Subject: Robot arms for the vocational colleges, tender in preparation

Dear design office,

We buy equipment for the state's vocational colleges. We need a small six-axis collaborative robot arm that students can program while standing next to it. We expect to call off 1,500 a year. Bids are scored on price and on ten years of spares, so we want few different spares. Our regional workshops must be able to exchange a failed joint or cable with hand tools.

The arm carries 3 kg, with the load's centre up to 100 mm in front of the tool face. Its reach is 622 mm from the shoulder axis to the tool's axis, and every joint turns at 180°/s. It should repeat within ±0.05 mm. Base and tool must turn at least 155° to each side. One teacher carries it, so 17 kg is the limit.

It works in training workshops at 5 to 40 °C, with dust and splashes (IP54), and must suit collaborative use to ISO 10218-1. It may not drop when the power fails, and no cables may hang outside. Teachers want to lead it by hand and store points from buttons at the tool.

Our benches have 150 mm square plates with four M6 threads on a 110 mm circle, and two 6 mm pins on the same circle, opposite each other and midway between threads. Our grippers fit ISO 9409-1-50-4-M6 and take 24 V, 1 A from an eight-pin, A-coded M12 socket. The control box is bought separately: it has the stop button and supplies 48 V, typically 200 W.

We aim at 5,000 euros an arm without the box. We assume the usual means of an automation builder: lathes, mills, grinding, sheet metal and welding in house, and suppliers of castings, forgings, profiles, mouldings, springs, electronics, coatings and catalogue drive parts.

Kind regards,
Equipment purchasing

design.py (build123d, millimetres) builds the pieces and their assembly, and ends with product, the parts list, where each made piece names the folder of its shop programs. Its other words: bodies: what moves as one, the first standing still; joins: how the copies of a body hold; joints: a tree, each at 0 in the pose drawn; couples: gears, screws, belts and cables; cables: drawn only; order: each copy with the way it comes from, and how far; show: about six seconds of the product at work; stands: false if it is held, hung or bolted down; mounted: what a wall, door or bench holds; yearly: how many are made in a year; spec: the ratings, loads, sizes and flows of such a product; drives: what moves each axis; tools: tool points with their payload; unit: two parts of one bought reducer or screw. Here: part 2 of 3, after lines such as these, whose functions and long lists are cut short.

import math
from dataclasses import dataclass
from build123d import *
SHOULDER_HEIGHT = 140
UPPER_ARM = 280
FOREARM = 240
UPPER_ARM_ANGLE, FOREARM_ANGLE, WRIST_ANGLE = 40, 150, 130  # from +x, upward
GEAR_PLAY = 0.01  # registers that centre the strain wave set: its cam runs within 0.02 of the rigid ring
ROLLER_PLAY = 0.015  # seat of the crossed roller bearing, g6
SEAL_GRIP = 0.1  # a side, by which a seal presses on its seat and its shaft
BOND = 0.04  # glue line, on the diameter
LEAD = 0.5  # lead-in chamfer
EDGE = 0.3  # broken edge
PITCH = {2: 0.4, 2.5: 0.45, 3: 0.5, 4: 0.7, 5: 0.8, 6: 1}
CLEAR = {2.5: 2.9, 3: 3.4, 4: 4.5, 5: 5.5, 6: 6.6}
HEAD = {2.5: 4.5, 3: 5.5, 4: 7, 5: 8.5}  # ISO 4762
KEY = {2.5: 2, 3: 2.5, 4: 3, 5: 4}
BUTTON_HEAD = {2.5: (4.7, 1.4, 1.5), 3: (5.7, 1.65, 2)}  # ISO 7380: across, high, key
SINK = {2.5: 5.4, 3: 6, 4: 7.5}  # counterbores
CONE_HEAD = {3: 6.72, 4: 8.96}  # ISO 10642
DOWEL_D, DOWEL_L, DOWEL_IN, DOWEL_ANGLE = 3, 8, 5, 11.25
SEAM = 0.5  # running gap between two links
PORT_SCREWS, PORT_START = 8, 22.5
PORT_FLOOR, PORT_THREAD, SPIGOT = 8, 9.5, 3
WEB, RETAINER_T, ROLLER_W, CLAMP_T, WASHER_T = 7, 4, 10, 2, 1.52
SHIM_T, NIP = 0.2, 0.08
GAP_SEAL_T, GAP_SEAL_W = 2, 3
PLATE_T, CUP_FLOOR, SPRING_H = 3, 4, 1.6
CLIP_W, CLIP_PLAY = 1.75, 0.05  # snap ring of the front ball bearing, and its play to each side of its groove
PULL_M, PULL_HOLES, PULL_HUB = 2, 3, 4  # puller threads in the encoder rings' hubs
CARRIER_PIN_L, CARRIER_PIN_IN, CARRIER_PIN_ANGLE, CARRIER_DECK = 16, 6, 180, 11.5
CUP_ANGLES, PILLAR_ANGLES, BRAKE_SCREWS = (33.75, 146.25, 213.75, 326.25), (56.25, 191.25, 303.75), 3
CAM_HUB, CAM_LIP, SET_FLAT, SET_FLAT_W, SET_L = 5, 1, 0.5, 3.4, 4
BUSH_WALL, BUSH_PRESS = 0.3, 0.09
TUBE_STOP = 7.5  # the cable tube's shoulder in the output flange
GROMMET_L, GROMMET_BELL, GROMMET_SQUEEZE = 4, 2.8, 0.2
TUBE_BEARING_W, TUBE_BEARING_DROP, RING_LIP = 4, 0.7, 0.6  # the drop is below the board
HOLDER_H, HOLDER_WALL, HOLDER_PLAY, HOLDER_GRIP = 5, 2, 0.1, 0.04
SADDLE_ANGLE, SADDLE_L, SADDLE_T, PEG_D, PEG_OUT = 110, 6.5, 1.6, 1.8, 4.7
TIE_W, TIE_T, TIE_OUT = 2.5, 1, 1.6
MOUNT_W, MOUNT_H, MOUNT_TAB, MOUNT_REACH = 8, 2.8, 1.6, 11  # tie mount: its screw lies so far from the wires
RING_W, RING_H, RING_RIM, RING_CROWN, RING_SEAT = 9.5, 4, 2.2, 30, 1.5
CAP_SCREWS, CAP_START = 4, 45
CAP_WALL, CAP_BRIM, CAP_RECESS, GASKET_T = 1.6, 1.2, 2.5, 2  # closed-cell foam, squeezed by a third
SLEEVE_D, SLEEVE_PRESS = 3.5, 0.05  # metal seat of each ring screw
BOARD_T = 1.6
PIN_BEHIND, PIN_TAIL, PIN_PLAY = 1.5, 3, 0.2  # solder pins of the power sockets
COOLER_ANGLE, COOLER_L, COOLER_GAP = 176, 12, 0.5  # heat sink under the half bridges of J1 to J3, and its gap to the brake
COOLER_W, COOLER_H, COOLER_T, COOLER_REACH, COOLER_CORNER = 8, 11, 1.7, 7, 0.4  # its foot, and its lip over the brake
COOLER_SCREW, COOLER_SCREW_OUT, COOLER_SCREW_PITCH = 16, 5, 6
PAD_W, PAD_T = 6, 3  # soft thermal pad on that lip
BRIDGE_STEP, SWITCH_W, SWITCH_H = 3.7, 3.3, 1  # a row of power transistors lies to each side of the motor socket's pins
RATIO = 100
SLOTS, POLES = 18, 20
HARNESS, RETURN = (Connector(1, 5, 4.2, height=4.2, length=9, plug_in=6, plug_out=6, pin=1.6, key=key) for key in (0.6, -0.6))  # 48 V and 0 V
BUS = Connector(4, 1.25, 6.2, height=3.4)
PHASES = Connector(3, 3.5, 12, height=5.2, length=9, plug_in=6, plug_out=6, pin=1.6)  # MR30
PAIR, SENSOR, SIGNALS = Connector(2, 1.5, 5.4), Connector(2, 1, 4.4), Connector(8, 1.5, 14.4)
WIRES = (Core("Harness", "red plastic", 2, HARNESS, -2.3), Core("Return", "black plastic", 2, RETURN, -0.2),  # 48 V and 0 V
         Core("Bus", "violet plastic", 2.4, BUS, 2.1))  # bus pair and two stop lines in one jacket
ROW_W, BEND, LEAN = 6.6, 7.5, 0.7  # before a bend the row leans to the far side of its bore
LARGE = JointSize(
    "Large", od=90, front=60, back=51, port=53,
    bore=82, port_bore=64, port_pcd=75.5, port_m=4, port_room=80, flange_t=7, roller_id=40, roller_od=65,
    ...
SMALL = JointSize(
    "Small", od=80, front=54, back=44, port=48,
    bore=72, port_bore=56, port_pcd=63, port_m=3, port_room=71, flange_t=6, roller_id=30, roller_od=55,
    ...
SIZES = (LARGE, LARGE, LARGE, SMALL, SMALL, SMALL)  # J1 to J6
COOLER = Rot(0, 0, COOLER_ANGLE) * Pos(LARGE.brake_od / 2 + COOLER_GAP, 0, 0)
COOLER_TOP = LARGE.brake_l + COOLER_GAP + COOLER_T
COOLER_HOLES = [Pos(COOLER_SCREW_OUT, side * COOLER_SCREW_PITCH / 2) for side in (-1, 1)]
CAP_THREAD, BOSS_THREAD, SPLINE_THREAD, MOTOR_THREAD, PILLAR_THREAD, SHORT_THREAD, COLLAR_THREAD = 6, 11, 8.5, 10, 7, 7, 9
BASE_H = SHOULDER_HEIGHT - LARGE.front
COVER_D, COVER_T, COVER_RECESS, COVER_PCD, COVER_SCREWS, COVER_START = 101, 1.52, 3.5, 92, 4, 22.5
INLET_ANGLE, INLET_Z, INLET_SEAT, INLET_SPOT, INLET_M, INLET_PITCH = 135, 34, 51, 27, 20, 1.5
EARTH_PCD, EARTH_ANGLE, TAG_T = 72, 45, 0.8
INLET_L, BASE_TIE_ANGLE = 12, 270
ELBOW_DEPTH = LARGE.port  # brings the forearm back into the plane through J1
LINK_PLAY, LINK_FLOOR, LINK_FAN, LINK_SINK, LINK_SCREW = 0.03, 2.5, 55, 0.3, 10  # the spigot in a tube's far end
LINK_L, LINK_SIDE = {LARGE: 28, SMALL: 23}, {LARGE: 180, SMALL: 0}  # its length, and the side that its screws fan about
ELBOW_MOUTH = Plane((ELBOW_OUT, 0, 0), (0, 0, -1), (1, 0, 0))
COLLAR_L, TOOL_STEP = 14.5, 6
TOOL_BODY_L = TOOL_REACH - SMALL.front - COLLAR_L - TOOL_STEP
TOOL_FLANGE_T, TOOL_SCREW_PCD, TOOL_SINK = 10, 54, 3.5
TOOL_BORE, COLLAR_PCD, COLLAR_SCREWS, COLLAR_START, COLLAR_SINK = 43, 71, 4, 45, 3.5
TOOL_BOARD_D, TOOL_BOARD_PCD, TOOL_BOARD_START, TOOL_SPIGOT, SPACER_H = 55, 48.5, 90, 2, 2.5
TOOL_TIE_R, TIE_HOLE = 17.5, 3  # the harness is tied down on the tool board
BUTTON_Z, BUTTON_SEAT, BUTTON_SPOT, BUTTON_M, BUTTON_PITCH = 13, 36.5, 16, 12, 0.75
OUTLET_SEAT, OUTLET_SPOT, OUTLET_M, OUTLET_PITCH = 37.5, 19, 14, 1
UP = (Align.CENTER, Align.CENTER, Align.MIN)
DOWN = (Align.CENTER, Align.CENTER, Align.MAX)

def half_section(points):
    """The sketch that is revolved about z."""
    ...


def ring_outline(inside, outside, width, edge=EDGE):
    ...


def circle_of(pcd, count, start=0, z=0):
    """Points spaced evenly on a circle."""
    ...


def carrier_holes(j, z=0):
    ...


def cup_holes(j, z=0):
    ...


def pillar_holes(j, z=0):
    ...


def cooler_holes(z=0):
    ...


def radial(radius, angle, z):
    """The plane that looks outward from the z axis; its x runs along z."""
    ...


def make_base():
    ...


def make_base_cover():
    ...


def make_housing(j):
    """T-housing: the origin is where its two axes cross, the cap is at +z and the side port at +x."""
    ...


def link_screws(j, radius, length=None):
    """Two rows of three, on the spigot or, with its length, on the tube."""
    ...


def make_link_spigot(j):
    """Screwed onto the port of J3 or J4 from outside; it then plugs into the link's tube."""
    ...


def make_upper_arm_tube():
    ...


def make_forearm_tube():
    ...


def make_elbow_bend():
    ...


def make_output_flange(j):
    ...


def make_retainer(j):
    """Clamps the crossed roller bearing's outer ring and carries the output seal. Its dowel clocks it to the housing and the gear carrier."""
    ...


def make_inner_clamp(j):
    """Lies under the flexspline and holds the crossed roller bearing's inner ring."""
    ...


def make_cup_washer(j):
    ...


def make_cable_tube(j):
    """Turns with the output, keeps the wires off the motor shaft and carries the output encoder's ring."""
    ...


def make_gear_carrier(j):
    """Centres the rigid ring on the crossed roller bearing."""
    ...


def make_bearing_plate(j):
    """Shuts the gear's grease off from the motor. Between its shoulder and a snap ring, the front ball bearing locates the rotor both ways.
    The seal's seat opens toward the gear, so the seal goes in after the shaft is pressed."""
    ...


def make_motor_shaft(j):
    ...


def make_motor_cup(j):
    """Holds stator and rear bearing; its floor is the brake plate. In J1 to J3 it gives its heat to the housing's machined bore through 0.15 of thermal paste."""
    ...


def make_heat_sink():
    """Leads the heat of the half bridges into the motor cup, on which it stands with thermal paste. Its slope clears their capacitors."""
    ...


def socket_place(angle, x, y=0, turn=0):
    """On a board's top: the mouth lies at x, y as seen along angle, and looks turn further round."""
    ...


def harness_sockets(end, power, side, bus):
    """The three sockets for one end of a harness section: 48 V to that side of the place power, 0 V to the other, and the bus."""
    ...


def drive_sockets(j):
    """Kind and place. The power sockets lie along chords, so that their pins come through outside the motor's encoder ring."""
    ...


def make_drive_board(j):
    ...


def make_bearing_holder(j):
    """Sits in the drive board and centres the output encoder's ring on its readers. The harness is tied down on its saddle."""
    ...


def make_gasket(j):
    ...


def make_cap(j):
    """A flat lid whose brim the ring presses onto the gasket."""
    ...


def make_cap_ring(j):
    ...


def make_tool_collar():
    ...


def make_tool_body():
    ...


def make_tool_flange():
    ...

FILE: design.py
def under_board(angle, radius):
    return Rot(0, 0, angle) * Pos(radius, 0, 0) * Rot(0, 180, 0)


TOOL_SOCKETS = {**harness_sockets("tool", socket_place(90, 12, 5, -90), -1, socket_place(60, 21.5, 0, -90)),
                "signals": (SIGNALS, under_board(180, 12)), "guide": (PAIR, under_board(90, 13)), "record": (PAIR, under_board(270, 13))}


def make_tool_board():
    with BuildPart() as board:
        Cylinder(TOOL_BOARD_D / 2, BOARD_T, align=UP)
        with PolarLocations(TOOL_BOARD_PCD / 2, 3, TOOL_BOARD_START):
            Hole(2.7 / 2)
        with Locations(*[(place * Pos(*pin)).position for kind, place in TOOL_SOCKETS.values() for pin in kind.pins]):
            Hole((HARNESS.pin + PIN_PLAY) / 2)
        with Locations(*[(TOOL_TIE_R + side * (ROW_W + TIE_T) / 2, 0) for side in (-1, 1)]):
            Hole(TIE_HOLE / 2)
    return board.part


# ================================================================ bought units
def revolved(points):
    with BuildPart() as part:
        revolve(half_section(points), Axis.Z)
    return part.part


def make_inner_ring(bore, outside, width, share):
    """A bearing's inner ring, which takes that share of its section, with its raceway."""
    r, groove = bore / 2 + share * (outside - bore) / 2, 0.07 * (outside - bore)
    return revolved([(bore / 2, 0, EDGE), (r, 0), (r, width / 2 - groove), (r - groove, width / 2), (r, width / 2 + groove), (r, width), (bore / 2, width, EDGE)])


def make_outer_ring(bore, outside, width, share):
    """Its outer ring, with the rolling elements and shields as a sunk band"""
    r, race, groove = bore / 2 + share * (outside - bore) / 2 + 0.03, outside / 2 - 0.2 * (outside - bore), 0.07 * (outside - bore)
    return revolved([(r, 0.4), (race, 0.4), (race, 0), (outside / 2, 0, EDGE), (outside / 2, width, EDGE), (race, width), (race, width - 0.4),
                     (r, width - 0.4), (r, width / 2 + groove), (r - groove, width / 2), (r, width / 2 - groove)])


def make_lip_seal(shaft, outside, width):
    """The closed side lies on z = 0."""
    r, s = shaft / 2 - SEAL_GRIP, (outside - shaft) / 2 + 2 * SEAL_GRIP
    return revolved([(r + 0.3 * s, 0), (r + s, 0, 0.2), (r + s, width, 0.2), (r + 0.7 * s, width), (r + 0.7 * s, 0.3 * width), (r + 0.5 * s, 0.3 * width),
                     (r + 0.3 * s, 0.8 * width), (r, 0.8 * width), (r, 0.6 * width)])


def make_v_ring(j):
    """Stretched on the cable tube; its lip runs on the cam's closed end face, at z = 0, and keeps the grease out of the shaft."""
    r, c = j.tube_od / 2 - 0.12 * j.v_ring, j.v_ring
    return revolved([(r, -1.5 * c), (r + 0.7 * c, -1.5 * c), (r + c, -0.55 * c), (r + 0.25 * c, -0.45 * c), (r + c, -0.1 * c), (r + c, 0.13 * c), (r, -0.35 * c)])


def shim_sizes(j):
    """DIN 988, for the inner and the outer ring."""
    return ((40, 50), (52, 65)) if j is LARGE else ((30, 42), (45, 55))


def make_shim(inside, outside):
    return revolved([corner[:2] for corner in ring_outline(inside + 0.2, outside - 0.2, SHIM_T)])


def make_snap_ring(j):
    """Without lugs, which would rub on the thin bearing's inner ring; a pick lifts its slanted ends."""
    r = j.clip_groove / 2
    with BuildPart() as ring:
        with BuildSketch():
            Circle(r)
            Circle(r - CLIP_W, mode=Mode.SUBTRACT)
            Polygon((r - 2 * CLIP_W, 0), (r, -2 * CLIP_W), (r + 1, 0), (r, 2 * CLIP_W), align=None, mode=Mode.SUBTRACT)
        extrude(amount=j.clip_t)
    return ring.part


def make_wave_spring(j):
    sheet, outside = 0.4, j.ball_od / 2 - 0.15
    wave = (SPRING_H - sheet) / 2
    rims = [Edge.make_spline([(x, y, wave * (1 + math.cos(3 * math.atan2(y, x)))) for x, y, _ in circle_of(2 * r, 36)], periodic=True)
            for r in (0.86 * outside, outside)]
    with BuildPart() as spring:
        extrude(Face.make_surface_from_curves(*rims), sheet, dir=(0, 0, 1))
    return spring.part


def teeth_d(j):
    """Pitch circle of the strain wave set: its frame size in tenths of an inch."""
    return j.gear * 2.54


def make_circular_spline(j):
    with BuildPart() as ring:
        revolve(half_section(ring_outline(teeth_d(j) + 0.1, j.spline_od - GEAR_PLAY, j.spline_w, LEAD)), Axis.Z)
        with PolarLocations(j.spline_pcd / 2, j.spline_screws):
            Hole(3.5 / 2)
    return ring.part


def make_flexspline(j):
    r, wall, neck, rim = teeth_d(j) / 2 - 0.15, 0.6, 1.5, j.cup_l + j.spline_w - SEAM
    with BuildPart() as cup:
        revolve(half_section([(j.boss_bore / 2, 0, EDGE), (j.boss_d / 2, 0), (j.boss_d / 2, neck), (r - 0.3, neck, 1.5), (r - 0.3, j.cup_l - 1), (r, j.cup_l),
                              (r, rim), (r - 0.3 - wall, rim), (r - 0.3 - wall, neck + wall, 1.2), (j.boss_d / 2, neck + wall), (j.boss_d / 2, j.boss_t),
                              (j.boss_bore / 2, j.boss_t)]), Axis.Z)
        with PolarLocations(j.boss_pcd / 2, j.boss_screws):
            Hole(CLEAR[j.boss_m] / 2)
    return cup.part


def make_wave_generator(j):
    """Cam with its thin ball bearing; the hub points into the cup, and its lip stops on the hollow shaft's end."""
    r, hub, top, ball, race = teeth_d(j) / 2 - 1.1, j.neck_d / 2 + SET_L, j.spline_w - SEAM, 0.07 * teeth_d(j), 0.41 * teeth_d(j)
    with BuildPart() as cam:
        revolve(half_section([(j.neck_d / 2, -CAM_HUB), (j.shaft_bore / 2, -CAM_HUB), (j.shaft_bore / 2, -CAM_HUB - CAM_LIP), (hub, -CAM_HUB - CAM_LIP),
                              (hub, 0), (r, 0, LEAD), (r, top), (race + 0.4 * ball, top),
                              (race + 0.4 * ball, top / 2), (race - 0.4 * ball, top / 2), (race - 0.4 * ball, top), (j.neck_d / 2, top, EDGE)]), Axis.Z)
        with Locations(*circle_of(2 * race, 23, 0, top / 2)):
            Cylinder(ball / 2, ball)  # balls in their cage
        with Locations(*[radial(hub, a, -CAM_HUB / 2) for a in (0, 90)]):
            Hole(3 / 2, SET_L + 1)
    return cam.part


def make_stator(j):
    with BuildPart() as stack:
        with BuildSketch():
            Circle((j.spline_od - BOND) / 2)
            Circle(j.air_d / 2, mode=Mode.SUBTRACT)
            with PolarLocations(j.air_d / 2, SLOTS):
                Rectangle(2.4, 1.2, mode=Mode.SUBTRACT)
        extrude(amount=j.stack)
        chamfer(stack.edges().filter_by(GeomType.CIRCLE).sort_by(SortBy.RADIUS)[-2:], 0.2)
    return stack.part


def make_windings(j):
    with BuildPart() as coils:
        with BuildSketch(Plane.XY.offset(-j.winding), Plane.XY.offset(j.stack)):
            Circle(j.spline_od / 2 - j.rim)
            Circle(j.air_d / 2 + 1.3, mode=Mode.SUBTRACT)
        extrude(amount=j.winding)
        with Locations((0, 0, -j.winding), (0, 0, j.stack + j.winding)):
            with PolarLocations(j.air_d / 2 + 5, SLOTS):
                Box(12, 1, 1.5 * j.winding, mode=Mode.SUBTRACT)
    return coils.part


def make_rotor(j):
    r = j.air_d / 2 - 0.6
    with BuildPart() as rotor:
        with BuildSketch(Plane.XY.offset(-j.overhang)):
            Circle(r)
            Circle(j.rotor_bore / 2, mode=Mode.SUBTRACT)
            with PolarLocations(r, POLES):
                Rectangle(4, 0.5, mode=Mode.SUBTRACT)
        extrude(amount=j.overhang + j.stack + 2)
        chamfer(rotor.edges().filter_by(GeomType.CIRCLE).sort_by(SortBy.RADIUS)[:2], EDGE)
    return rotor.part


def make_brake(j):
    """Coil body, armature and end plate; its springs squeeze the disc when the coil is off."""
    r, pilot, slot, disc = j.brake_od / 2, j.hub_d / 2 + 0.05, j.disc_z - j.brake_z, j.brake_pcd / 2 - 3.5
    with BuildPart() as brake:
        revolve(half_section([(pilot, 0, LEAD), (r, 0), (r, slot - 1.9), (r - 1, slot - 1.9), (r - 1, slot - 1.6), (r, slot - 1.6), (r, j.brake_l, EDGE),
                              (j.journal / 2 + 3, j.brake_l), (j.journal / 2 + 3, slot + 2.05), (disc, slot + 2.05), (disc, slot - 0.05),
                              (j.journal / 2 + 3, slot - 0.05), (j.journal / 2 + 3, slot - 1.6), (pilot, slot - 1.6)]), Axis.Z)
        with BuildSketch(Plane.XY.offset(CUP_FLOOR)):
            with PolarLocations(j.brake_pcd / 2 + 3, BRAKE_SCREWS):
                SlotCenterToCenter(6, SINK[2.5])
        extrude(amount=j.brake_l, mode=Mode.SUBTRACT)
        with PolarLocations(j.brake_pcd / 2, BRAKE_SCREWS):
            Hole(CLEAR[2.5] / 2)
    return brake.part


def make_brake_disc(j):
    with BuildPart() as disc:
        Cylinder(j.brake_pcd / 2 - 4, 2, align=UP)
        with BuildSketch():
            Circle(j.neck_d / 2 + 0.03)
            Rectangle(j.flats + 0.06, j.journal, mode=Mode.INTERSECT)
        extrude(amount=2, mode=Mode.SUBTRACT)
    return disc.part


def puller_threads(j):
    """In the hub of each encoder ring: their circle, and the hub's two faces."""
    return {"motor": (j.tip_d + PULL_HUB, 0, 2.8), "output": (j.tube_bearing_id + PULL_HUB, -2.7, -1.2)}


def make_motor_encoder_ring(j):
    """A puller screws into its hub and bears on the shaft's end."""
    r, rim, (pcd, low, high) = j.tip_d / 2, j.inner_track + 2.5, puller_threads(j)["motor"]
    with BuildPart() as ring:
        revolve(half_section([(r, low, EDGE), (r + PULL_HUB, low), (r + PULL_HUB, 1.5), (j.outer_track + 2, 1.5), (j.outer_track + 2, 4.5), (rim, 4.5),
                              (rim, high), (r, high)]), Axis.Z)
        with PolarLocations(pcd / 2, PULL_HOLES):
            Hole(PULL_M / 2)
    return ring.part


def make_output_encoder_ring(j):
    """z = 0 is the board's underside. Its hub runs in the tube bearing, and two lips stop on the cable tube's end; a puller bears between them."""
    r, hub, end = (j.tube_od + BOND) / 2, (j.tube_bearing_id - ROLLER_PLAY) / 2, j.tube_end_z - j.board_z
    pcd, low, high = puller_threads(j)["output"]
    with BuildPart() as ring:
        revolve(half_section([(r, low, EDGE), (j.inner_track + 2, low), (j.inner_track + 2, -1.5), (hub + PULL_HUB, -1.5), (hub + PULL_HUB, high), (hub, high),
                              (hub, end + RING_LIP, EDGE), (j.tube_id / 2, end + RING_LIP, EDGE), (j.tube_id / 2, end), (r, end)]), Axis.Z)
        with Locations((0, 0, end)):
            Box(2 * j.tube_od, 0.75 * j.tube_id, RING_LIP, align=UP, mode=Mode.SUBTRACT)
        with PolarLocations(pcd / 2, PULL_HOLES):
            Hole(PULL_M / 2)
    return ring.part


def make_cable_bush(j):
    """Slippery sleeve in which the wires twist. It reaches from the grommet to its flare, which covers the output encoder ring's lips."""
    way, r, flare, lip = j.tube_id / 2 - BUSH_WALL, (j.tube_id + BUSH_PRESS) / 2, j.tube_bearing_id / 2 - 0.1, j.tube_end_z + RING_LIP - GROMMET_L
    return revolved([(way, 0, 0.1), (r, 0, 0.2), (r, lip, EDGE), (flare, lip), (flare, lip + BUSH_WALL), (way, lip + BUSH_WALL, LEAD)])


def make_grommet(j):
    """An open bell mouth in the output flange: the wires slide and turn in it, and their plugs pass it."""
    with BuildPart() as grommet:
        Cylinder(j.grommet_d / 2 + GROMMET_SQUEEZE, GROMMET_L, align=UP)
        chamfer(grommet.edges().filter_by(GeomType.CIRCLE), LEAD)
        Hole(j.tube_id / 2 - BUSH_WALL)
        fillet(grommet.edges().group_by(Axis.Z)[0].sort_by(SortBy.RADIUS)[0], GROMMET_BELL)
    return grommet.part


def make_tie_mount():
    """The wires run along x over its bridge, and the tie passes under it."""
    with BuildPart() as mount:
        with BuildSketch():
            Rectangle(MOUNT_W, MOUNT_REACH, align=(Align.CENTER, Align.MAX))
            with Locations((0, -MOUNT_REACH)):
                SlotOverall(MOUNT_W, SINK[2.5])
                Circle(CLEAR[2.5] / 2, mode=Mode.SUBTRACT)
            Rectangle(TIE_HOLE, 2 * ROW_W, mode=Mode.SUBTRACT)
        extrude(amount=MOUNT_TAB)
        Box(MOUNT_W, ROW_W, MOUNT_H, align=UP)
        Box(TIE_HOLE, ROW_W, MOUNT_H - SADDLE_T, align=UP, mode=Mode.SUBTRACT)
    return mount.part


def make_cable_tie():
    """Drawn tight round the saddle, whose top is z = 0, and the wires."""
    half, low, high = ROW_W / 2, WIRES[0].d, WIRES[2].d
    with BuildPart() as tie:
        with BuildSketch(Plane.YZ):
            for more, mode in ((TIE_T, Mode.ADD), (0, Mode.SUBTRACT)):
                Polygon((-half - more, -SADDLE_T - more), (half + more, -SADDLE_T - more), (half + more, high + more), (half / 2, high + more),
                        (0, low + more), (-half - more, low + more), align=None, mode=mode)
        extrude(amount=TIE_W / 2, both=True)
        with Locations((0, -half, 0.1)):
            Box(4.4, 4.4, 3.4, align=(Align.CENTER, Align.MAX, Align.MIN))
    return tie.part


def make_spacer(outside, length):
    return revolved(ring_outline(2.7, outside, length, 0.1))


def make_encoder_reader():
    with BuildPart() as chip:
        Box(5, 5, 1, align=DOWN)
    return chip.part


def make_thermal_pad():
    """Drawn with the dents that the power transistors and the motor socket's pins press into it."""
    kind, place = drive_sockets(LARGE)["motor"]
    socket = Pos(0, 0, LARGE.pillar - COOLER_TOP) * COOLER.inverse() * place
    with BuildPart() as pad:
        Box(PAD_W, COOLER_L, PAD_T, align=(Align.MAX, Align.CENTER, Align.MIN))
        with Locations(*[socket * Pos(x, y, -PIN_TAIL) for x, y, _ in kind.pins]):
            Cylinder(kind.pin / 2, PAD_T, align=UP, mode=Mode.SUBTRACT)
        with Locations(*[socket * Pos(kind.pins[0][0] + side * BRIDGE_STEP, 0, -BOARD_T - SWITCH_H) for side in (-1, 1)]):
            Box(SWITCH_W, 2 * COOLER_L, PAD_T, align=UP, mode=Mode.SUBTRACT)
    return pad.part


def plug_nose(c):
    """A rib keys it."""
    with BuildSketch(Plane.YZ) as nose:
        with Locations((0, c.height / 2)):
            Rectangle(c.width - 1.4, c.height - 1.4)
            with Locations((c.key, c.height / 2 - 0.7)):
                Rectangle(0.8, 0.6)
    return nose.sketch


def make_board_socket(c, straight=False):
    """Side entry: it stands on z = 0 with its mouth at x = 0, looking along +x. The straight kind is soldered by its back."""
    nose = plug_nose(c)
    with BuildPart() as socket:
        Box(c.length, c.width, c.height, align=(Align.MAX, Align.CENTER, Align.MIN))
        extrude(nose, -c.plug_in, mode=Mode.SUBTRACT)
        for x, y, _ in [] if straight else c.pins:
            with Locations((x, y, -PIN_TAIL)):
                Cylinder(c.pin / 2, PIN_TAIL + c.height / 2, align=UP)
            with Locations((-c.length, y, c.height / 2)):
                Box(PIN_BEHIND + 1, 2, 2, align=(Align.MAX, Align.CENTER, Align.CENTER))
    return socket.part


def make_plug(c):
    nose = plug_nose(c)
    with BuildPart() as plug:
        with Locations((0, 0, c.height / 2)):
            Box(c.plug_out, c.width, c.height - 0.2, align=(Align.MIN, Align.CENTER, Align.CENTER))
        extrude(nose, -c.plug_in)
    return plug.part


def make_pillar(j):
    with BuildPart() as pillar:
        with BuildSketch():
            RegularPolygon(5 / 2, 6, major_radius=False)
        extrude(amount=j.pillar)
        Cylinder(2.5 / 2, 6, align=DOWN)
        with Locations((0, 0, j.pillar)):
            Hole(2.5 / 2, 6)
    return pillar.part


def panel_socket(thread, depth, flats, collar, mouth, height, pins):
    """A round socket that is screwed in from outside; its hexagon seats on z = 0."""
    with BuildPart() as socket:
        Cylinder(thread / 2, depth, align=DOWN)
        with BuildSketch():
            RegularPolygon(flats / 2, 6, major_radius=False)
        extrude(amount=collar)
        Cylinder(mouth / 2 + 1.5, height, align=UP)
        with BuildSketch(Plane.XY.offset(height)):
            Circle(mouth / 2)
            Circle(mouth / 2 - 1.8, mode=Mode.SUBTRACT)
            with PolarLocations(0.23 * mouth, pins - 1):
                Circle(mouth / 24)
            Circle(mouth / 24)
        extrude(amount=1 - height, mode=Mode.SUBTRACT)
    return socket.part


def make_base_socket():
    return panel_socket(INLET_M, INLET_L, 23, 9, 19, 16, 7)


def make_tool_socket():
    return panel_socket(OUTLET_M, 16, 16, 5, 12, 8, 8)  # M12, A-coded, IEC 61076-2-101


def make_button():
    with BuildPart() as button:
        revolve(half_section([(0, -18), (5, -18), (5, -12), (BUTTON_M / 2, -12), (BUTTON_M / 2, 0), (7, 0), (7, 2.2, 0.6), (4.7, 2.2), (4.7, 0.8),
                              (4.5, 0.8), (4.5, 2.8, 0.2), (0, 2.8)]), Axis.Z)
        with Locations((0, 2.5, -18), (0, -2.5, -18)):
            Box(2, 0.5, 5, align=DOWN)
    return button.part


def make_earth_tag():
    with BuildPart() as tag:
        with BuildSketch():
            Circle(3)
            Rectangle(8, 3, align=(Align.MAX, Align.CENTER))
            Circle(1.6, mode=Mode.SUBTRACT)
        extrude(amount=TAG_T)
        with Locations((-9, 0, 1.5)):
            Cylinder(1.7, 6, rotation=(0, 90, 0))
    return tag.part


def make_cap_screw(d, length):
    with BuildPart() as screw:
        revolve(half_section([(0, -length), (d / 2, -length, 0.12 * d), (d / 2, 0), (HEAD[d] / 2, 0), (HEAD[d] / 2, d, 0.1 * d), (0, d)]), Axis.Z)
        with BuildSketch(Plane.XY.offset(d)):
            RegularPolygon(KEY[d] / 2, 6, major_radius=False)
        extrude(amount=-0.55 * d, mode=Mode.SUBTRACT)
    return screw.part


def make_button_screw(d, length):
    across, high, key = BUTTON_HEAD[d]
    with BuildPart() as screw:
        with BuildSketch(Plane.XZ):
            with BuildLine():
                Polyline((0.65 * key, high), (0, high), (0, -length), (0.38 * d, -length), (d / 2, 0.12 * d - length), (d / 2, 0), (across / 2, 0), (across / 2, 0.2))
                RadiusArc((0.65 * key, high), (across / 2, 0.2), 0.6 * across)
            make_face()
        revolve(axis=Axis.Z)
        with BuildSketch(Plane.XY.offset(high)):
            RegularPolygon(key / 2, 6, major_radius=False)
        extrude(amount=-0.7 * high, mode=Mode.SUBTRACT)
    return screw.part


def make_countersunk_screw(d, length):
    r = CONE_HEAD[d] / 2
    with BuildPart() as screw:
        revolve(half_section([(0, -length), (d / 2, -length, 0.1 * d), (d / 2, d / 2 - r), (r, 0), (0, 0)]), Axis.Z)
        with BuildSketch():
            RegularPolygon((KEY[d] - 0.5) / 2, 6, major_radius=False)
        extrude(amount=-0.45 * d, mode=Mode.SUBTRACT)
    return screw.part


def make_set_screw():
    with BuildPart() as screw:
        revolve(half_section([(0, -SET_L), (3 / 2, -SET_L, 0.35), (3 / 2, 0), (0, 0)]), Axis.Z)
        with BuildSketch():
            RegularPolygon(1.5 / 2, 6, major_radius=False)
        extrude(amount=-1.5, mode=Mode.SUBTRACT)
    return screw.part


def make_dowel(length=DOWEL_L):
    return revolved([(0, 0), (DOWEL_D / 2, 0, EDGE), (DOWEL_D / 2, length, EDGE), (0, length)])


# ================================================================ where everything stands
def slant(angle):
    return Vector(math.cos(math.radians(angle)), 0, math.sin(math.radians(angle)))


def frame(origin, x, z):
    return Plane(origin, x, z).location


def point(place, *xyz):
    return (place * Pos(*xyz)).position


def way(place, *xyz):
    return point(place, *xyz) - place.position


AWAY, UPWARD, FLIP = Vector(0, 1, 0), Vector(0, 0, 1), Rot(180, 0, 0)
ARM_OFFSET = LARGE.port + LARGE.front
WRIST_OFFSET = SMALL.port + SMALL.front
J1_AT = UPWARD * SHOULDER_HEIGHT
J2_AT = J1_AT - AWAY * ARM_OFFSET
J3_AT = J2_AT + slant(UPPER_ARM_ANGLE) * UPPER_ARM
ELBOW_AT = J3_AT + AWAY * ARM_OFFSET
J4_AT = ELBOW_AT + slant(FOREARM_ANGLE) * FOREARM
J5_AT = J4_AT - AWAY * WRIST_OFFSET
J6_AT = J5_AT + slant(WRIST_ANGLE) * WRIST_OFFSET

HOUSINGS = [frame(J1_AT, -AWAY, UPWARD), frame(J2_AT, slant(UPPER_ARM_ANGLE), -AWAY), frame(J3_AT, -slant(UPPER_ARM_ANGLE), -AWAY),
            frame(J4_AT, -slant(FOREARM_ANGLE), AWAY), frame(J5_AT, AWAY, -slant(WRIST_ANGLE)), frame(J6_AT, -slant(WRIST_ANGLE), slant(WRIST_ANGLE - 90))]
SEAMS = [place * Pos(0, 0, -j.front) for place, j in zip(HOUSINGS, SIZES)]  # what stands still in a housing
PORTS = [place * radial(j.port, 0, 0).location for place, j in zip(HOUSINGS, SIZES)]
ELBOW = frame(ELBOW_AT, slant(FOREARM_ANGLE), -AWAY)
ELBOW_PORT = ELBOW * ELBOW_MOUTH.location
OUTPUTS = [Pos(0, 0, BASE_H), PORTS[0], ELBOW * Pos(0, 0, ELBOW_DEPTH), PORTS[4], PORTS[5],  # what turns with an output
           frame(SEAMS[5].position, AWAY, slant(WRIST_ANGLE - 90))]
COLLAR = OUTPUTS[5] * Pos(0, 0, -COLLAR_L)
TOOL_BODY = COLLAR * Pos(0, 0, -TOOL_BODY_L)
TOOL_FACE = TOOL_BODY * Pos(0, 0, -TOOL_STEP)
TOOL_BOARD = COLLAR * Pos(0, 0, TOOL_SPIGOT + SPACER_H)
BUTTONS = [TOOL_BODY * radial(BUTTON_SEAT, a, BUTTON_Z).location for a in (90, 270)]
OUTLET = TOOL_BODY * radial(OUTLET_SEAT, 0, BUTTON_Z).location
INLET = radial(INLET_SEAT, INLET_ANGLE, INLET_Z).location
EARTH = Rot(0, 0, EARTH_ANGLE) * Pos(EARTH_PCD / 2, 0, BASE_H - PORT_FLOOR) * FLIP
COVER = Pos(0, 0, COVER_RECESS - COVER_T)
INLET_BACK = Rot(0, 0, INLET_ANGLE) * Pos(INLET_SEAT - INLET_L, 0, INLET_Z) * Rot(0, 0, 180)
INLET_SOCKETS = {wire.name: (wire.plug, Pos(wire.plug.length, y, -wire.plug.height / 2)) for wire, y in zip(WIRES, (-5.6, -1, 4.6))}  # they pass its thread
MOUNTS = [*[seam * frame((j.mount_r, 0, j.mount_z), (0, 1, 0), (1, 0, 0)) * Rot(0, 0, 180) for seam, j in zip(SEAMS, SIZES)],
          Rot(0, 0, BASE_TIE_ANGLE - 90) * Pos(0, EARTH_PCD / 2 - MOUNT_REACH, BASE_H - PORT_FLOOR) * FLIP]
PORT_TIES = [mount * Pos(0, 0, MOUNT_H) for mount in MOUNTS[:6]]
BASE_TIE = MOUNTS[6] * Pos(0, 0, MOUNT_H) * Rot(0, 0, 180)
TOOL_TIE = TOOL_BOARD * socket_place(0, TOOL_TIE_R, 0, -90)


def readers(j):
    """Under the drive board: the motor's, then the output's two, whose mean is free of the ring's run-out."""
    return [Rot(0, 0, angle) * Pos(track, 0, 0) for angle, track in ((70, j.outer_track), (90, j.inner_track), (270, j.inner_track))]


def saddle(j):
    return Pos(0, 0, j.board_z) * Rot(0, 0, SADDLE_ANGLE)


def side_screws(j):
    return [plane.location for plane in link_screws(j, j.od / 2 - LINK_SINK)]


def each(frames, j, places, piece):
    """Copies of a piece in the three joints of one size; places is a height or a list of locations."""
    places = places if isinstance(places, list) else [Pos(0, 0, places)]
    return [joint * place * piece for joint, size in zip(frames, SIZES) if size is j for place in places]


def everywhere(frames, places, piece):
    """The same in all six joints; places takes the size."""
    return [copy for j in (LARGE, SMALL) for copy in each(frames, j, places(j), piece)]


def screws(pcd, count, start, z):
    return [Pos(*p) for p in circle_of(pcd, count, start, z)]


def on_board(*names):
    return lambda j: [Pos(0, 0, j.board_z) * drive_sockets(j)[name][1] for name in names]


def on_tool_board(piece, *names):
    return [TOOL_BOARD * TOOL_SOCKETS[name][1] * piece for name in names]


def on_all_boards(piece, name):
    """One wire's sockets or plugs: two on each drive board, and one on the tool board."""
    return everywhere(SEAMS, on_board(("bore", name), ("port", name)), piece) + on_tool_board(piece, ("tool", name))


def on_inlet(piece, name):
    return INLET_BACK * INLET_SOCKETS[name][1] * piece


if __name__ == "__main__":
    dowel, board_screw, long_m3 = make_dowel(), make_cap_screw(2.5, 6), make_cap_screw(3, 16)
    harness_plug, return_plug, bus_plug, cable_tie = make_plug(HARNESS), make_plug(RETURN), make_plug(BUS), make_cable_tie()
    pair_socket, pair_plug = make_board_socket(PAIR), make_plug(PAIR)
    assembly = Compound(children=[
        make_base(),  # Base-1
        COVER * make_base_cover(),  # Base cover-1
        *[COVER * p * FLIP * make_button_screw(3, 6) for p in screws(COVER_PCD, COVER_SCREWS, COVER_START, 0)],  # Cover screw
        INLET * make_base_socket(),  # Base socket-1
        EARTH * make_earth_tag(),  # Earth tag-1
        EARTH * Pos(0, 0, TAG_T) * make_cap_screw(3, 6),  # Earth screw-1
        PORTS[1] * make_upper_arm_tube(),  # Upper arm tube-1
        *[PORTS[1] * p * make_cap_screw(4, 16) for p in screws(LARGE.port_pcd, PORT_SCREWS, PORT_START, PORT_FLOOR)],  # Upper arm screw
        PORTS[2] * make_link_spigot(LARGE),  # Large link spigot-1
        *[PORTS[2] * p * make_cap_screw(4, 35) for p in screws(LARGE.port_pcd, PORT_SCREWS, PORT_START, LINK_L[LARGE])],  # Large spigot screw
        *[PORTS[2] * p * make_countersunk_screw(4, LINK_SCREW) for p in side_screws(LARGE)],  # Large side screw
        ELBOW * make_elbow_bend(),  # Elbow bend-1
        ELBOW_PORT * make_forearm_tube(),  # Forearm tube-1
        *[ELBOW_PORT * p * long_m3 for p in screws(SMALL.port_pcd, PORT_SCREWS, PORT_START, PORT_FLOOR)],  # Forearm screw
        PORTS[3] * make_link_spigot(SMALL),  # Small link spigot-1

        *[PORTS[3] * p * make_cap_screw(3, 30) for p in screws(SMALL.port_pcd, PORT_SCREWS, PORT_START, LINK_L[SMALL])],  # Small spigot screw
        *[PORTS[3] * p * make_countersunk_screw(3, LINK_SCREW) for p in side_screws(SMALL)],  # Small side screw
        *everywhere(OUTPUTS, lambda j: screws(j.port_pcd, 1, DOWEL_ANGLE, -DOWEL_IN), dowel),  # Dowel
        *[face * p * dowel for face, j in zip((*PORTS[1:4], ELBOW_PORT), SIZES[1:]) for p in screws(j.port_pcd, 1, DOWEL_ANGLE, -DOWEL_IN)],  # Dowel
        *each(HOUSINGS, LARGE, 0, make_housing(LARGE)),  # Large housing
        *each(SEAMS, LARGE, [Pos(0, 0, SEAM + GAP_SEAL_W) * FLIP], make_lip_seal(LARGE.flange_od, LARGE.flange_od + 2 * GAP_SEAL_T, GAP_SEAL_W)),  # Large gap seal
        *each(OUTPUTS, LARGE, 0, make_output_flange(LARGE)),  # Large output flange
        *each(OUTPUTS, LARGE, screws(LARGE.port_pcd, PORT_SCREWS, PORT_START, LARGE.flange_t - LARGE.port_m), make_cap_screw(LARGE.port_m, 10)),  # Large flange screw
        *each(OUTPUTS, LARGE, TUBE_STOP, make_cable_tube(LARGE)),  # Large cable tube
        *each(OUTPUTS, LARGE, GROMMET_L, make_cable_bush(LARGE)),  # Large cable bush
        *each(OUTPUTS, LARGE, 0, make_grommet(LARGE)),  # Large grommet
        *each(SEAMS, LARGE, LARGE.retainer_z, make_retainer(LARGE)),  # Large retainer
        *each(SEAMS, LARGE, LARGE.retainer_z, make_lip_seal(LARGE.land_d, LARGE.retainer_id, RETAINER_T)),  # Large output seal
        *each(OUTPUTS, LARGE, LARGE.roller_z, make_inner_ring(LARGE.roller_id, LARGE.roller_od, ROLLER_W, 0.4)),  # Large roller bearing inner
        *each(SEAMS, LARGE, LARGE.roller_z, make_outer_ring(LARGE.roller_id, LARGE.roller_od, ROLLER_W, 0.4)),  # Large roller bearing outer
        *each(OUTPUTS, LARGE, LARGE.shim_z, make_shim(*shim_sizes(LARGE)[0])),  # Large inner shim
        *each(SEAMS, LARGE, LARGE.shim_z, make_shim(*shim_sizes(LARGE)[1])),  # Large outer shim
        *each(OUTPUTS, LARGE, LARGE.clamp_z, make_inner_clamp(LARGE)),  # Large inner clamp
        *each(OUTPUTS, LARGE, LARGE.boss_z, make_flexspline(LARGE)),  # Large flexspline
        *each(OUTPUTS, LARGE, LARGE.washer_z, make_cup_washer(LARGE)),  # Large cup washer
        *each(OUTPUTS, LARGE, screws(LARGE.boss_pcd, LARGE.boss_screws, 0, LARGE.washer_z + WASHER_T), make_cap_screw(LARGE.boss_m, LARGE.boss_screw)),  # Large flexspline screw
        *each(OUTPUTS, LARGE, LARGE.shaft_z - CAM_LIP, make_v_ring(LARGE)),  # Large tube seal
        *each(SEAMS, LARGE, LARGE.carrier_z, make_gear_carrier(LARGE)),  # Large gear carrier
        *each(SEAMS, LARGE, [Pos(*p) for p in carrier_holes(LARGE, LARGE.pocket_z)], make_cap_screw(3, LARGE.carrier_screw)),  # Large carrier screw
        *each(SEAMS, LARGE, LARGE.spline_z, make_circular_spline(LARGE)),  # Large circular spline
        *each(SEAMS, LARGE, LARGE.spline_z, make_wave_generator(LARGE)),  # Large wave generator
        *each(SEAMS, LARGE, LARGE.plate_z, make_bearing_plate(LARGE)),  # Large bearing plate
        *each(SEAMS, LARGE, [Pos(0, 0, LARGE.seal_z) * FLIP], make_lip_seal(LARGE.journal, LARGE.seal_od, LARGE.seal_w)),  # Large shaft seal
        *each(SEAMS, LARGE, [Pos(0, 0, LARGE.ball_z), Pos(0, 0, LARGE.rear_z)], make_inner_ring(LARGE.journal, LARGE.ball_od, LARGE.ball_w, 0.32)),  # Large ball bearing inner
        *each(SEAMS, LARGE, [Pos(0, 0, LARGE.ball_z), Pos(0, 0, LARGE.rear_z)], make_outer_ring(LARGE.journal, LARGE.ball_od, LARGE.ball_w, 0.32)),  # Large ball bearing outer
        *each(SEAMS, LARGE, LARGE.clip_z, make_snap_ring(LARGE)),  # Large snap ring
        *each(SEAMS, LARGE, LARGE.shaft_z, make_motor_shaft(LARGE)),  # Large motor shaft
        *each(SEAMS, LARGE, LARGE.stack_z, make_rotor(LARGE)),  # Large rotor
        *each(SEAMS, LARGE, LARGE.stack_z, make_stator(LARGE)),  # Large stator
        *each(SEAMS, LARGE, LARGE.stack_z, make_windings(LARGE)),  # Large windings
        *each(SEAMS, LARGE, LARGE.rear_z + LARGE.ball_w, make_wave_spring(LARGE)),  # Large wave spring
        *each(SEAMS, LARGE, LARGE.cup_z, make_motor_cup(LARGE)),  # Large motor cup
        *each(SEAMS, LARGE, [Pos(*p) for p in cup_holes(LARGE, LARGE.brake_z)], make_cap_screw(3, LARGE.motor_screw)),  # Large cup screw
        *each(SEAMS, LARGE, LARGE.brake_z, make_brake(LARGE)),  # Large brake
        *each(SEAMS, LARGE, LARGE.disc_z, make_brake_disc(LARGE)),  # Large brake disc
        *each(SEAMS, LARGE, LARGE.encoder_z, make_motor_encoder_ring(LARGE)),  # Large motor encoder ring
        *each(OUTPUTS, LARGE, LARGE.board_z, make_output_encoder_ring(LARGE)),  # Large output encoder ring
        *each(SEAMS, LARGE, [Pos(*p) for p in pillar_holes(LARGE, LARGE.brake_z)], make_pillar(LARGE)),  # Large pillar
        *each(SEAMS, LARGE, [Pos(0, 0, LARGE.brake_z) * COOLER], make_heat_sink()),  # Heat sink
        *each(SEAMS, LARGE, [Pos(*p) for p in cooler_holes(LARGE.brake_z + COOLER_H)], make_cap_screw(2.5, COOLER_SCREW)),  # Heat sink screw
        *each(SEAMS, LARGE, [Pos(0, 0, LARGE.brake_z + COOLER_TOP) * COOLER], make_thermal_pad()),  # Thermal pad
        *each(SEAMS, LARGE, LARGE.board_z, make_drive_board(LARGE)),  # Large drive board
        *each(SEAMS, LARGE, [saddle(LARGE)], make_bearing_holder(LARGE)),  # Large bearing holder
        *each(OUTPUTS, LARGE, LARGE.tube_bearing_z, make_inner_ring(LARGE.tube_bearing_id, LARGE.tube_bearing_od, TUBE_BEARING_W, 0.32)),  # Large tube bearing inner
        *each(SEAMS, LARGE, LARGE.tube_bearing_z, make_outer_ring(LARGE.tube_bearing_id, LARGE.tube_bearing_od, TUBE_BEARING_W, 0.32)),  # Large tube bearing outer
        *each(SEAMS, LARGE, LARGE.length - CAP_RECESS, make_gasket(LARGE)),  # Large gasket
        *each(SEAMS, LARGE, LARGE.length, make_cap(LARGE)),  # Large cap
        *each(SEAMS, LARGE, LARGE.length, make_cap_ring(LARGE)),  # Large cap ring
        *each(HOUSINGS, SMALL, 0, make_housing(SMALL)),  # Small housing
        *each(SEAMS, SMALL, [Pos(0, 0, SEAM + GAP_SEAL_W) * FLIP], make_lip_seal(SMALL.flange_od, SMALL.flange_od + 2 * GAP_SEAL_T, GAP_SEAL_W)),  # Small gap seal
        *each(OUTPUTS, SMALL, 0, make_output_flange(SMALL)),  # Small output flange
        *each(OUTPUTS, SMALL, screws(SMALL.port_pcd, PORT_SCREWS, PORT_START, SMALL.flange_t - SMALL.port_m), make_cap_screw(SMALL.port_m, 10)),  # Small flange screw
        *each(OUTPUTS, SMALL, TUBE_STOP, make_cable_tube(SMALL)),  # Small cable tube
        *each(OUTPUTS, SMALL, GROMMET_L, make_cable_bush(SMALL)),  # Small cable bush
        *each(OUTPUTS, SMALL, 0, make_grommet(SMALL)),  # Small grommet
        *each(SEAMS, SMALL, SMALL.retainer_z, make_retainer(SMALL)),  # Small retainer
        *each(SEAMS, SMALL, SMALL.retainer_z, make_lip_seal(SMALL.land_d, SMALL.retainer_id, RETAINER_T)),  # Small output seal
        *each(OUTPUTS, SMALL, SMALL.roller_z, make_inner_ring(SMALL.roller_id, SMALL.roller_od, ROLLER_W, 0.4)),  # Small roller bearing inner
        *each(SEAMS, SMALL, SMALL.roller_z, make_outer_ring(SMALL.roller_id, SMALL.roller_od, ROLLER_W, 0.4)),  # Small roller bearing outer
        *each(OUTPUTS, SMALL, SMALL.shim_z, make_shim(*shim_sizes(SMALL)[0])),  # Small inner shim
        *each(SEAMS, SMALL, SMALL.shim_z, make_shim(*shim_sizes(SMALL)[1])),  # Small outer shim
        *each(OUTPUTS, SMALL, SMALL.clamp_z, make_inner_clamp(SMALL)),  # Small inner clamp
        *each(OUTPUTS, SMALL, SMALL.boss_z, make_flexspline(SMALL)),  # Small flexspline
        *each(OUTPUTS, SMALL, SMALL.washer_z, make_cup_washer(SMALL)),  # Small cup washer
        *each(OUTPUTS, SMALL, screws(SMALL.boss_pcd, SMALL.boss_screws, 0, SMALL.washer_z + WASHER_T), make_cap_screw(SMALL.boss_m, SMALL.boss_screw)),  # Small flexspline screw
        *each(OUTPUTS, SMALL, SMALL.shaft_z - CAM_LIP, make_v_ring(SMALL)),  # Small tube seal
        *each(SEAMS, SMALL, SMALL.carrier_z, make_gear_carrier(SMALL)),  # Small gear carrier
        *each(SEAMS, SMALL, [Pos(*p) for p in carrier_holes(SMALL, SMALL.pocket_z)], make_cap_screw(3, SMALL.carrier_screw)),  # Small carrier screw
        *each(SEAMS, SMALL, SMALL.spline_z, make_circular_spline(SMALL)),  # Small circular spline
        *each(SEAMS, SMALL, SMALL.spline_z, make_wave_generator(SMALL)),  # Small wave generator
        *each(SEAMS, SMALL, SMALL.plate_z, make_bearing_plate(SMALL)),  # Small bearing plate
        *each(SEAMS, SMALL, [Pos(0, 0, SMALL.seal_z) * FLIP], make_lip_seal(SMALL.journal, SMALL.seal_od, SMALL.seal_w)),  # Small shaft seal
        *each(SEAMS, SMALL, [Pos(0, 0, SMALL.ball_z), Pos(0, 0, SMALL.rear_z)], make_inner_ring(SMALL.journal, SMALL.ball_od, SMALL.ball_w, 0.32)),  # Small ball bearing inner
        *each(SEAMS, SMALL, [Pos(0, 0, SMALL.ball_z), Pos(0, 0, SMALL.rear_z)], make_outer_ring(SMALL.journal, SMALL.ball_od, SMALL.ball_w, 0.32)),  # Small ball bearing outer
        *each(SEAMS, SMALL, SMALL.clip_z, make_snap_ring(SMALL)),  # Small snap ring
        *each(SEAMS, SMALL, SMALL.shaft_z, make_motor_shaft(SMALL)),  # Small motor shaft
        *each(SEAMS, SMALL, SMALL.stack_z, make_rotor(SMALL)),  # Small rotor
        *each(SEAMS, SMALL, SMALL.stack_z, make_stator(SMALL)),  # Small stator
        *each(SEAMS, SMALL, SMALL.stack_z, make_windings(SMALL)),  # Small windings
        *each(SEAMS, SMALL, SMALL.rear_z + SMALL.ball_w, make_wave_spring(SMALL)),  # Small wave spring
        *each(SEAMS, SMALL, SMALL.cup_z, make_motor_cup(SMALL)),  # Small motor cup
        *each(SEAMS, SMALL, [Pos(*p) for p in cup_holes(SMALL, SMALL.brake_z)], make_cap_screw(3, SMALL.motor_screw)),  # Small cup screw
        *each(SEAMS, SMALL, SMALL.brake_z, make_brake(SMALL)),  # Small brake
        *each(SEAMS, SMALL, SMALL.disc_z, make_brake_disc(SMALL)),  # Small brake disc
        *each(SEAMS, SMALL, SMALL.encoder_z, make_motor_encoder_ring(SMALL)),  # Small motor encoder ring
        *each(OUTPUTS, SMALL, SMALL.board_z, make_output_encoder_ring(SMALL)),  # Small output encoder ring
        *each(SEAMS, SMALL, [Pos(*p) for p in pillar_holes(SMALL, SMALL.brake_z)], make_pillar(SMALL)),  # Small pillar
        *each(SEAMS, SMALL, SMALL.board_z, make_drive_board(SMALL)),  # Small drive board
        *each(SEAMS, SMALL, [saddle(SMALL)], make_bearing_holder(SMALL)),  # Small bearing holder
        *each(OUTPUTS, SMALL, SMALL.tube_bearing_z, make_inner_ring(SMALL.tube_bearing_id, SMALL.tube_bearing_od, TUBE_BEARING_W, 0.32)),  # Small tube bearing inner
        *each(SEAMS, SMALL, SMALL.tube_bearing_z, make_outer_ring(SMALL.tube_bearing_id, SMALL.tube_bearing_od, TUBE_BEARING_W, 0.32)),  # Small tube bearing outer
        *each(SEAMS, SMALL, SMALL.length - CAP_RECESS, make_gasket(SMALL)),  # Small gasket
        *each(SEAMS, SMALL, SMALL.length, make_cap(SMALL)),  # Small cap
        *each(SEAMS, SMALL, SMALL.length, make_cap_ring(SMALL)),  # Small cap ring
        *everywhere(SEAMS, lambda j: screws(j.carrier_pcd, 1, CARRIER_PIN_ANGLE, j.retainer_z), make_dowel(CARRIER_PIN_L)),  # Carrier dowel
        *everywhere(SEAMS, lambda j: screws(j.spline_pcd, j.spline_screws, 0, j.plate_z + PLATE_T - j.spline_sink), long_m3),  # Spline screw
        *everywhere(SEAMS, lambda j: [radial(j.neck_d / 2 - SET_FLAT + SET_L, a, j.shaft_z + CAM_HUB / 2).location for a in (0, 90)], make_set_screw()),  # Set screw
        *everywhere(SEAMS, lambda j: screws(j.brake_pcd, BRAKE_SCREWS, 0, j.brake_z + CUP_FLOOR), make_cap_screw(2.5, 8)),  # Brake screw
        *everywhere(SEAMS, lambda j: [Pos(*p) for p in pillar_holes(j, j.board_z + BOARD_T)], board_screw),  # Board screw
        *everywhere(SEAMS, lambda j: screws(j.cap_pcd, CAP_SCREWS, CAP_START, j.length + RING_SEAT), make_button_screw(2.5, 8)),  # Ring screw
        *everywhere(SEAMS, lambda j: screws(j.cap_pcd, CAP_SCREWS, CAP_START, j.length - CAP_RECESS), make_spacer(SLEEVE_D, CAP_RECESS + RING_SEAT)),  # Ring sleeve
        *everywhere(SEAMS, lambda j: [Pos(0, 0, j.board_z) * p for p in readers(j)], make_encoder_reader()),  # Encoder reader
        *on_all_boards(make_board_socket(HARNESS), "Harness"),  # Harness socket
        *on_all_boards(harness_plug, "Harness"),  # Harness plug
        on_inlet(make_board_socket(HARNESS, straight=True), "Harness"),  # Harness inlet socket-1
        on_inlet(harness_plug, "Harness"),  # Harness plug-14
        *on_all_boards(make_board_socket(RETURN), "Return"),  # Return socket
        *on_all_boards(return_plug, "Return"),  # Return plug
        on_inlet(make_board_socket(RETURN, straight=True), "Return"),  # Return inlet socket-1
        on_inlet(return_plug, "Return"),  # Return plug-14
        *on_all_boards(make_board_socket(BUS), "Bus"),  # Bus socket
        *on_all_boards(bus_plug, "Bus"),  # Bus plug
        on_inlet(make_board_socket(BUS, straight=True), "Bus"),  # Bus inlet socket-1
        on_inlet(bus_plug, "Bus"),  # Bus plug-14
        *everywhere(SEAMS, on_board("motor"), make_board_socket(PHASES)),  # Phase socket
        *everywhere(SEAMS, on_board("motor"), make_plug(PHASES)),  # Phase plug
        *everywhere(SEAMS, on_board("brake"), pair_socket),  # Pair socket
        *everywhere(SEAMS, on_board("brake"), pair_plug),  # Pair plug
        *everywhere(SEAMS, on_board("sensor"), make_board_socket(SENSOR)),  # Sensor socket
        *everywhere(SEAMS, on_board("sensor"), make_plug(SENSOR)),  # Sensor plug
        *everywhere(SEAMS, lambda j: [saddle(j) * Pos(j.holder_r + TIE_OUT, 0, HOLDER_H)], cable_tie),  # Cable tie
        *[place * cable_tie for place in (*PORT_TIES, BASE_TIE, TOOL_TIE)],  # Cable tie
        *[place * make_tie_mount() for place in MOUNTS],  # Tie mount
        *[place * Pos(0, -MOUNT_REACH, MOUNT_TAB) * board_screw for place in MOUNTS],  # Mount screw
        COLLAR * make_tool_collar(),  # Tool collar-1
        *[TOOL_BODY * p * FLIP * make_cap_screw(3, 30) for p in screws(COLLAR_PCD, COLLAR_SCREWS, COLLAR_START, COLLAR_SINK)],  # Collar screw
        *[COLLAR * p * dowel for p in screws(SMALL.port_pcd, 1, DOWEL_ANGLE, DOWEL_IN - DOWEL_L)],  # Dowel
        TOOL_BODY * make_tool_body(),  # Tool body-1
        TOOL_FACE * make_tool_flange(),  # Tool flange-1
        *[TOOL_FACE * p * FLIP * make_cap_screw(3, 12) for p in screws(TOOL_SCREW_PCD, PORT_SCREWS, PORT_START, TOOL_SINK)],  # Tool flange screw
        *[TOOL_FACE * p * dowel for p in screws(TOOL_SCREW_PCD, 1, 180, TOOL_FLANGE_T - DOWEL_IN)],  # Dowel
        *[place * make_button() for place in BUTTONS],  # Button
        OUTLET * make_tool_socket(),  # Tool socket-1
        TOOL_BOARD * make_tool_board(),  # Tool board-1
        *[TOOL_BOARD * p * make_spacer(5, SPACER_H) for p in screws(TOOL_BOARD_PCD, 3, TOOL_BOARD_START, -SPACER_H)],  # Board spacer
        *[TOOL_BOARD * p * make_cap_screw(2.5, 8) for p in screws(TOOL_BOARD_PCD, 3, TOOL_BOARD_START, BOARD_T)],  # Tool board screw
        *on_tool_board(pair_socket, "guide", "record"),  # Pair socket
        *on_tool_board(pair_plug, "guide", "record"),  # Pair plug
        *on_tool_board(make_board_socket(SIGNALS), "signals"),  # Signal socket
        *on_tool_board(make_plug(SIGNALS), "signals"),  # Signal plug
    ])


# ================================================================ the product
AXES = ("J1", "J2", "J3", "J4", "J5", "J6")
LINKS = ("base", "shoulder", "upper arm", "forearm", "wrist 1", "wrist 2", "tool")
HOUSING_LINK = ("shoulder", "upper arm", "upper arm", "forearm", "wrist 1", "wrist 2")
OUTPUT_LINK = ("base", "shoulder", "forearm", "wrist 1", "wrist 2", "tool")
LIMITS = ((-175, 175), (-265, 85), (-150, 150), (-265, 85), (-175, 175), (-175, 175))  # on the controller
POSE = (0, UPPER_ARM_ANGLE - 180, FOREARM_ANGLE - UPPER_ARM_ANGLE, WRIST_ANGLE - FOREARM_ANGLE - 90, -90, 0)
SENSE = (1, 1, 1, -1, -1, -1)  # the controller counts about the way to the cap, or from it
WHITE, ORANGE, BRIGHT = "#f4f4f2", "#ff5038", "aluminium"
CAST, BAR = "aluminium A356", "aluminium 6061-T6"


def made(name, material, finish):
    return {name: {"folder": name.lower().replace(" ", "_"), "material": material, "finish": finish}}


def unit(name, material, finish, grams, **more):
    return {"bought": name, "material": material, "finish": finish, "grams": grams, **more}


def thread(male, d, pitch, start, end):
    return {"male": male, "d": d, "pitch": pitch, "from": start, "to": end}


def joint_pieces(j, torque, motor_torque, brake_torque, brake_watts, ball, thin_ball, g):
    """The pieces of one joint size; g holds the grams of its bought units."""
    gear = f"strain wave reducer, high-torque cup component set {j.gear}, {RATIO} to 1, {torque}, hollow wave generator with an end lip, boss drilled for M{j.boss_m}, rigid ring for {j.spline_screws} M3"
    motor = f"frameless torque motor {j.spline_od} x {j.stack}, bore {j.rotor_bore}, {motor_torque} N m, 48 V, with a 10k thermistor in the winding"
    roller = f"crossed roller bearing {j.roller_id} x {j.roller_od} x {ROLLER_W}"
    thin = f"thin ball bearing {j.tube_bearing_id} x {j.tube_bearing_od} x {TUBE_BEARING_W}, {thin_ball}ZZ"
    brake = f"thin spring-applied brake {brake_torque} N m, 48 V {brake_watts} W, bore {j.neck_d}, {j.brake_od} x {j.brake_l}"
    bore, hub, z = j.neck_d / 2, j.neck_d / 2 + SET_L, -CAM_HUB / 2
    pull = {ring: [thread(False, PULL_M, PITCH[PULL_M], [x, y, high], [x, y, low]) for x, y, _ in circle_of(pcd, PULL_HOLES)]
            for ring, (pcd, low, high) in puller_threads(j).items()}
    pieces = {}
    for name, material, finish in (
            ("housing", CAST, f"{WHITE} paint"), ("output flange", "aluminium 7075-T6", BRIGHT), ("cable tube", "stainless steel 304", "stainless steel"),
            ("retainer", "steel C45", "blackened steel") if j is LARGE else ("retainer", "aluminium 7075-T6", BRIGHT),
            ("inner clamp", "alloy steel 42CrMo4", "steel"), ("cup washer", "steel C45", "steel"),
            ("gear carrier", BAR, BRIGHT), ("bearing plate", BAR, BRIGHT), ("motor shaft", "steel C45", "blackened steel"), ("motor cup", BAR, BRIGHT),
            ("drive board", "FR4", "green"), ("gasket", "foam", "black foam"), ("cap", "PC-ABS V0", f"{WHITE} plastic"),
            ("cap ring", "PC-ABS V0", f"{ORANGE} plastic"), ("bearing holder", "PBT-GF30 V0", "black plastic"), ("link spigot", BAR, BRIGHT)):
        pieces |= made(f"{j.name} {name}", material, finish)
    bought = {
        "circular spline": unit(gear, "ductile iron", "grey steel", g["spline"]),
        "flexspline": unit(gear, "alloy steel", "bright steel", g["cup"]),
        "wave generator": unit(gear, "bearing steel", "bright steel", g["cam"],
                               threads=[thread(False, 3, 0.5, [bore, 0, z], [hub, 0, z]), thread(False, 3, 0.5, [0, bore, z], [0, hub, z])]),
        "roller bearing inner": unit(roller, "bearing steel", "ground steel", g["inner"]),
        "roller bearing outer": unit(roller, "bearing steel", "ground steel", g["outer"]),
        "tube bearing inner": unit(thin, "bearing steel", "ground steel", g["thin"]),
        "tube bearing outer": unit(thin, "bearing steel", "ground steel", 2 * g["thin"]),
        "grommet": unit(f"bell-mouth cable grommet for a bore of {j.grommet_d}, nbr", "rubber NBR", "black rubber", 0.6),
        "stator": unit(motor, "laminated silicon steel", "steel", g["stack"]),
        "windings": unit(motor, "copper, potted", "copper", g["coils"]),
        "rotor": unit(motor, "steel ring with neodymium magnets", "nickel", g["rotor"]),
        "brake": unit(brake, "mild steel S235", "zinc steel", g["brake"]),
        "brake disc": unit(brake, "steel disc with linings", "black linings", g["disc"]),
        "motor encoder ring": unit(f"axial magnet ring for a 17 bit encoder, bore {j.tip_d}, hub tapped for a puller", "stainless steel 430",
                                   "blackened steel", g["fast"], threads=pull["motor"]),
        "output encoder ring": unit(f"axial magnet ring for a 19 bit absolute encoder, bore {j.tube_od}, hub tapped for a puller", "stainless steel 430",
                                    "blackened steel", g["slow"], threads=pull["output"]),
        "snap ring": unit(f"bore circlip without lugs, snap ring SB {j.ball_od} x {j.clip_t}, groove {j.clip_groove}", "spring steel", "blackened steel", g["clip"]),
        "gap seal": unit(f"rotary wiper seal {j.flange_od} x {j.flange_od + 2 * GAP_SEAL_T} x {GAP_SEAL_W}, nbr", "rubber NBR", "black rubber", 1),
        "output seal": unit(f"rotary shaft seal {j.land_d} x {j.retainer_id} x {RETAINER_T}, type G, nbr", "rubber NBR", "black rubber", 4),
        "shaft seal": unit(f"rotary shaft seal {j.journal} x {j.seal_od} x {j.seal_w}, type G, nbr", "rubber NBR", "black rubber", 1.5),
        "tube seal": unit(f"V-ring seal, type A, for a shaft of {j.tube_od}, nbr", "rubber NBR", "black rubber", 0.4),
        **{f"{ring} shim": unit(f"shim ring {inside} x {outside} x {SHIM_T}, steel, DIN 988, or 0.25 or 0.3 to suit the measured width", "steel", "bright steel", 1.3)
           for ring, (inside, outside) in zip(("inner", "outer"), shim_sizes(j))},
        "cable bush": unit(f"PTFE sleeving {j.tube_id} x {BUSH_WALL}, cut to length, one end flared", "PTFE", "white plastic", round(0.2 * j.tube_id, 1)),
        "wave spring": unit(f"wave spring washer for bearing {ball}, free height {j.spring_free}, 50 N", "spring steel", "bright steel", g["spring"], flexible=True),
        "pillar": unit(f"male-female hexagon standoff M2.5 x {j.pillar} + 6, 5 across flats, brass", "brass", "brass", 3,
                       threads=[thread(True, 2.5, 0.45, [0, 0, 0], [0, 0, -6]), thread(False, 2.5, 0.45, [0, 0, j.pillar], [0, 0, j.pillar - 6])]),
        "ball bearing inner": {"bought": f"BEARING {ball}"},
        "ball bearing outer": {"bought": f"BEARING {ball}"},
        "flange screw": {"bought": f"ISO4762 M{j.port_m}x10"},
        "spigot screw": {"bought": f"ISO4762 M{j.port_m}x{LINK_L[j] + SHORT_THREAD}"},
        "side screw": {"bought": f"ISO10642 M{j.port_m}x{LINK_SCREW}", "finish": "zinc steel"},
        "flexspline screw": {"bought": f"ISO4762 M{j.boss_m}x{j.boss_screw}"},
        "carrier screw": {"bought": f"ISO4762 M3x{j.carrier_screw}"},
        "cup screw": {"bought": f"ISO4762 M3x{j.motor_screw}"}}
    return pieces | {f"{j.name} {name}": entry for name, entry in bought.items()}


def connector(name, c, kind, amps):
    sold = f"keyed {kind} connector, {f'{c.ways} ways, pitch {c.pitch}' if c.ways > 1 else 'single pole'}, {amps} A"
    grams = min(0.6 * c.ways, 1.2) if c.pin else 0.2
    sockets = {"socket": f"side-entry {'through-hole' if c.pin else 'surface-mount'}"} | ({"inlet socket": "straight"} if name in INLET_SOCKETS else {})
    return {**{f"{name} {socket}": unit(f"{sold}, {how} header", "PA6-GF30 V0", "black plastic", grams) for socket, how in sockets.items()},
            f"{name} plug": unit(f"{sold}, {'solder-cup' if c.pin else 'crimp'} plug", "PA6 V0", "yellow plastic" if c.pin else "white plastic", grams)}


def named(name, *numbers):
    return [f"{name}-{n}" for n in numbers]


def own(k, name, count=1):
    """Joint k's copies of a piece of its size."""
    return named(f"{SIZES[k].name} {name}", *range(k % 3 * count + 1, (k % 3 + 1) * count + 1))


def one(k, name):
    return own(k, name)[0]


def shared(k, name, count=1):
    """Joint k's copies of a piece that all joints have; count may name a size."""
    counts = [getattr(j, count) if isinstance(count, str) else count for j in SIZES]
    return named(name, *range(sum(counts[:k]) + 1, sum(counts[:k + 1]) + 1))


def harness_end(n):
    return [f"{wire.name} socket-{n}" for wire in WIRES]


def board_parts(k):
    return harness_end(2 * k + 1) + harness_end(2 * k + 2) + shared(k, "Phase socket") + shared(k, "Pair socket") + shared(k, "Sensor socket")


def cooler_parts(k):
    """Joint k's heat sink, its screws and its pad, in the order in which they go in. The wrist's boards need none."""
    return [shared(k, "Heat sink"), shared(k, "Heat sink screw", len(COOLER_HOLES)), shared(k, "Thermal pad")] if SIZES[k] is LARGE else []


def plug_of(socket):
    return socket.replace("inlet socket-1", "socket-14").replace("socket", "plug")


def port_parts(k):
    """The tie mount behind joint k's side port, its screw and its tie; k = 6 gives those in the base."""
    return f"Tie mount-{k + 1}", f"Mount screw-{k + 1}", f"Cable tie-{k + 7}"


TOOL_BOARD_PARTS = [*harness_end(13), "Signal socket-1", "Pair socket-7", "Pair socket-8"]
INLET_PARTS = [f"{wire.name} inlet socket-1" for wire in WIRES]


def spigot_parts(j):
    """The spigot, the screws that hold it on its joint, and those that hold it in its tube."""
    return named(f"{j.name} link spigot", 1), named(f"{j.name} spigot screw", *range(1, 9)), named(f"{j.name} side screw", *range(1, 7))
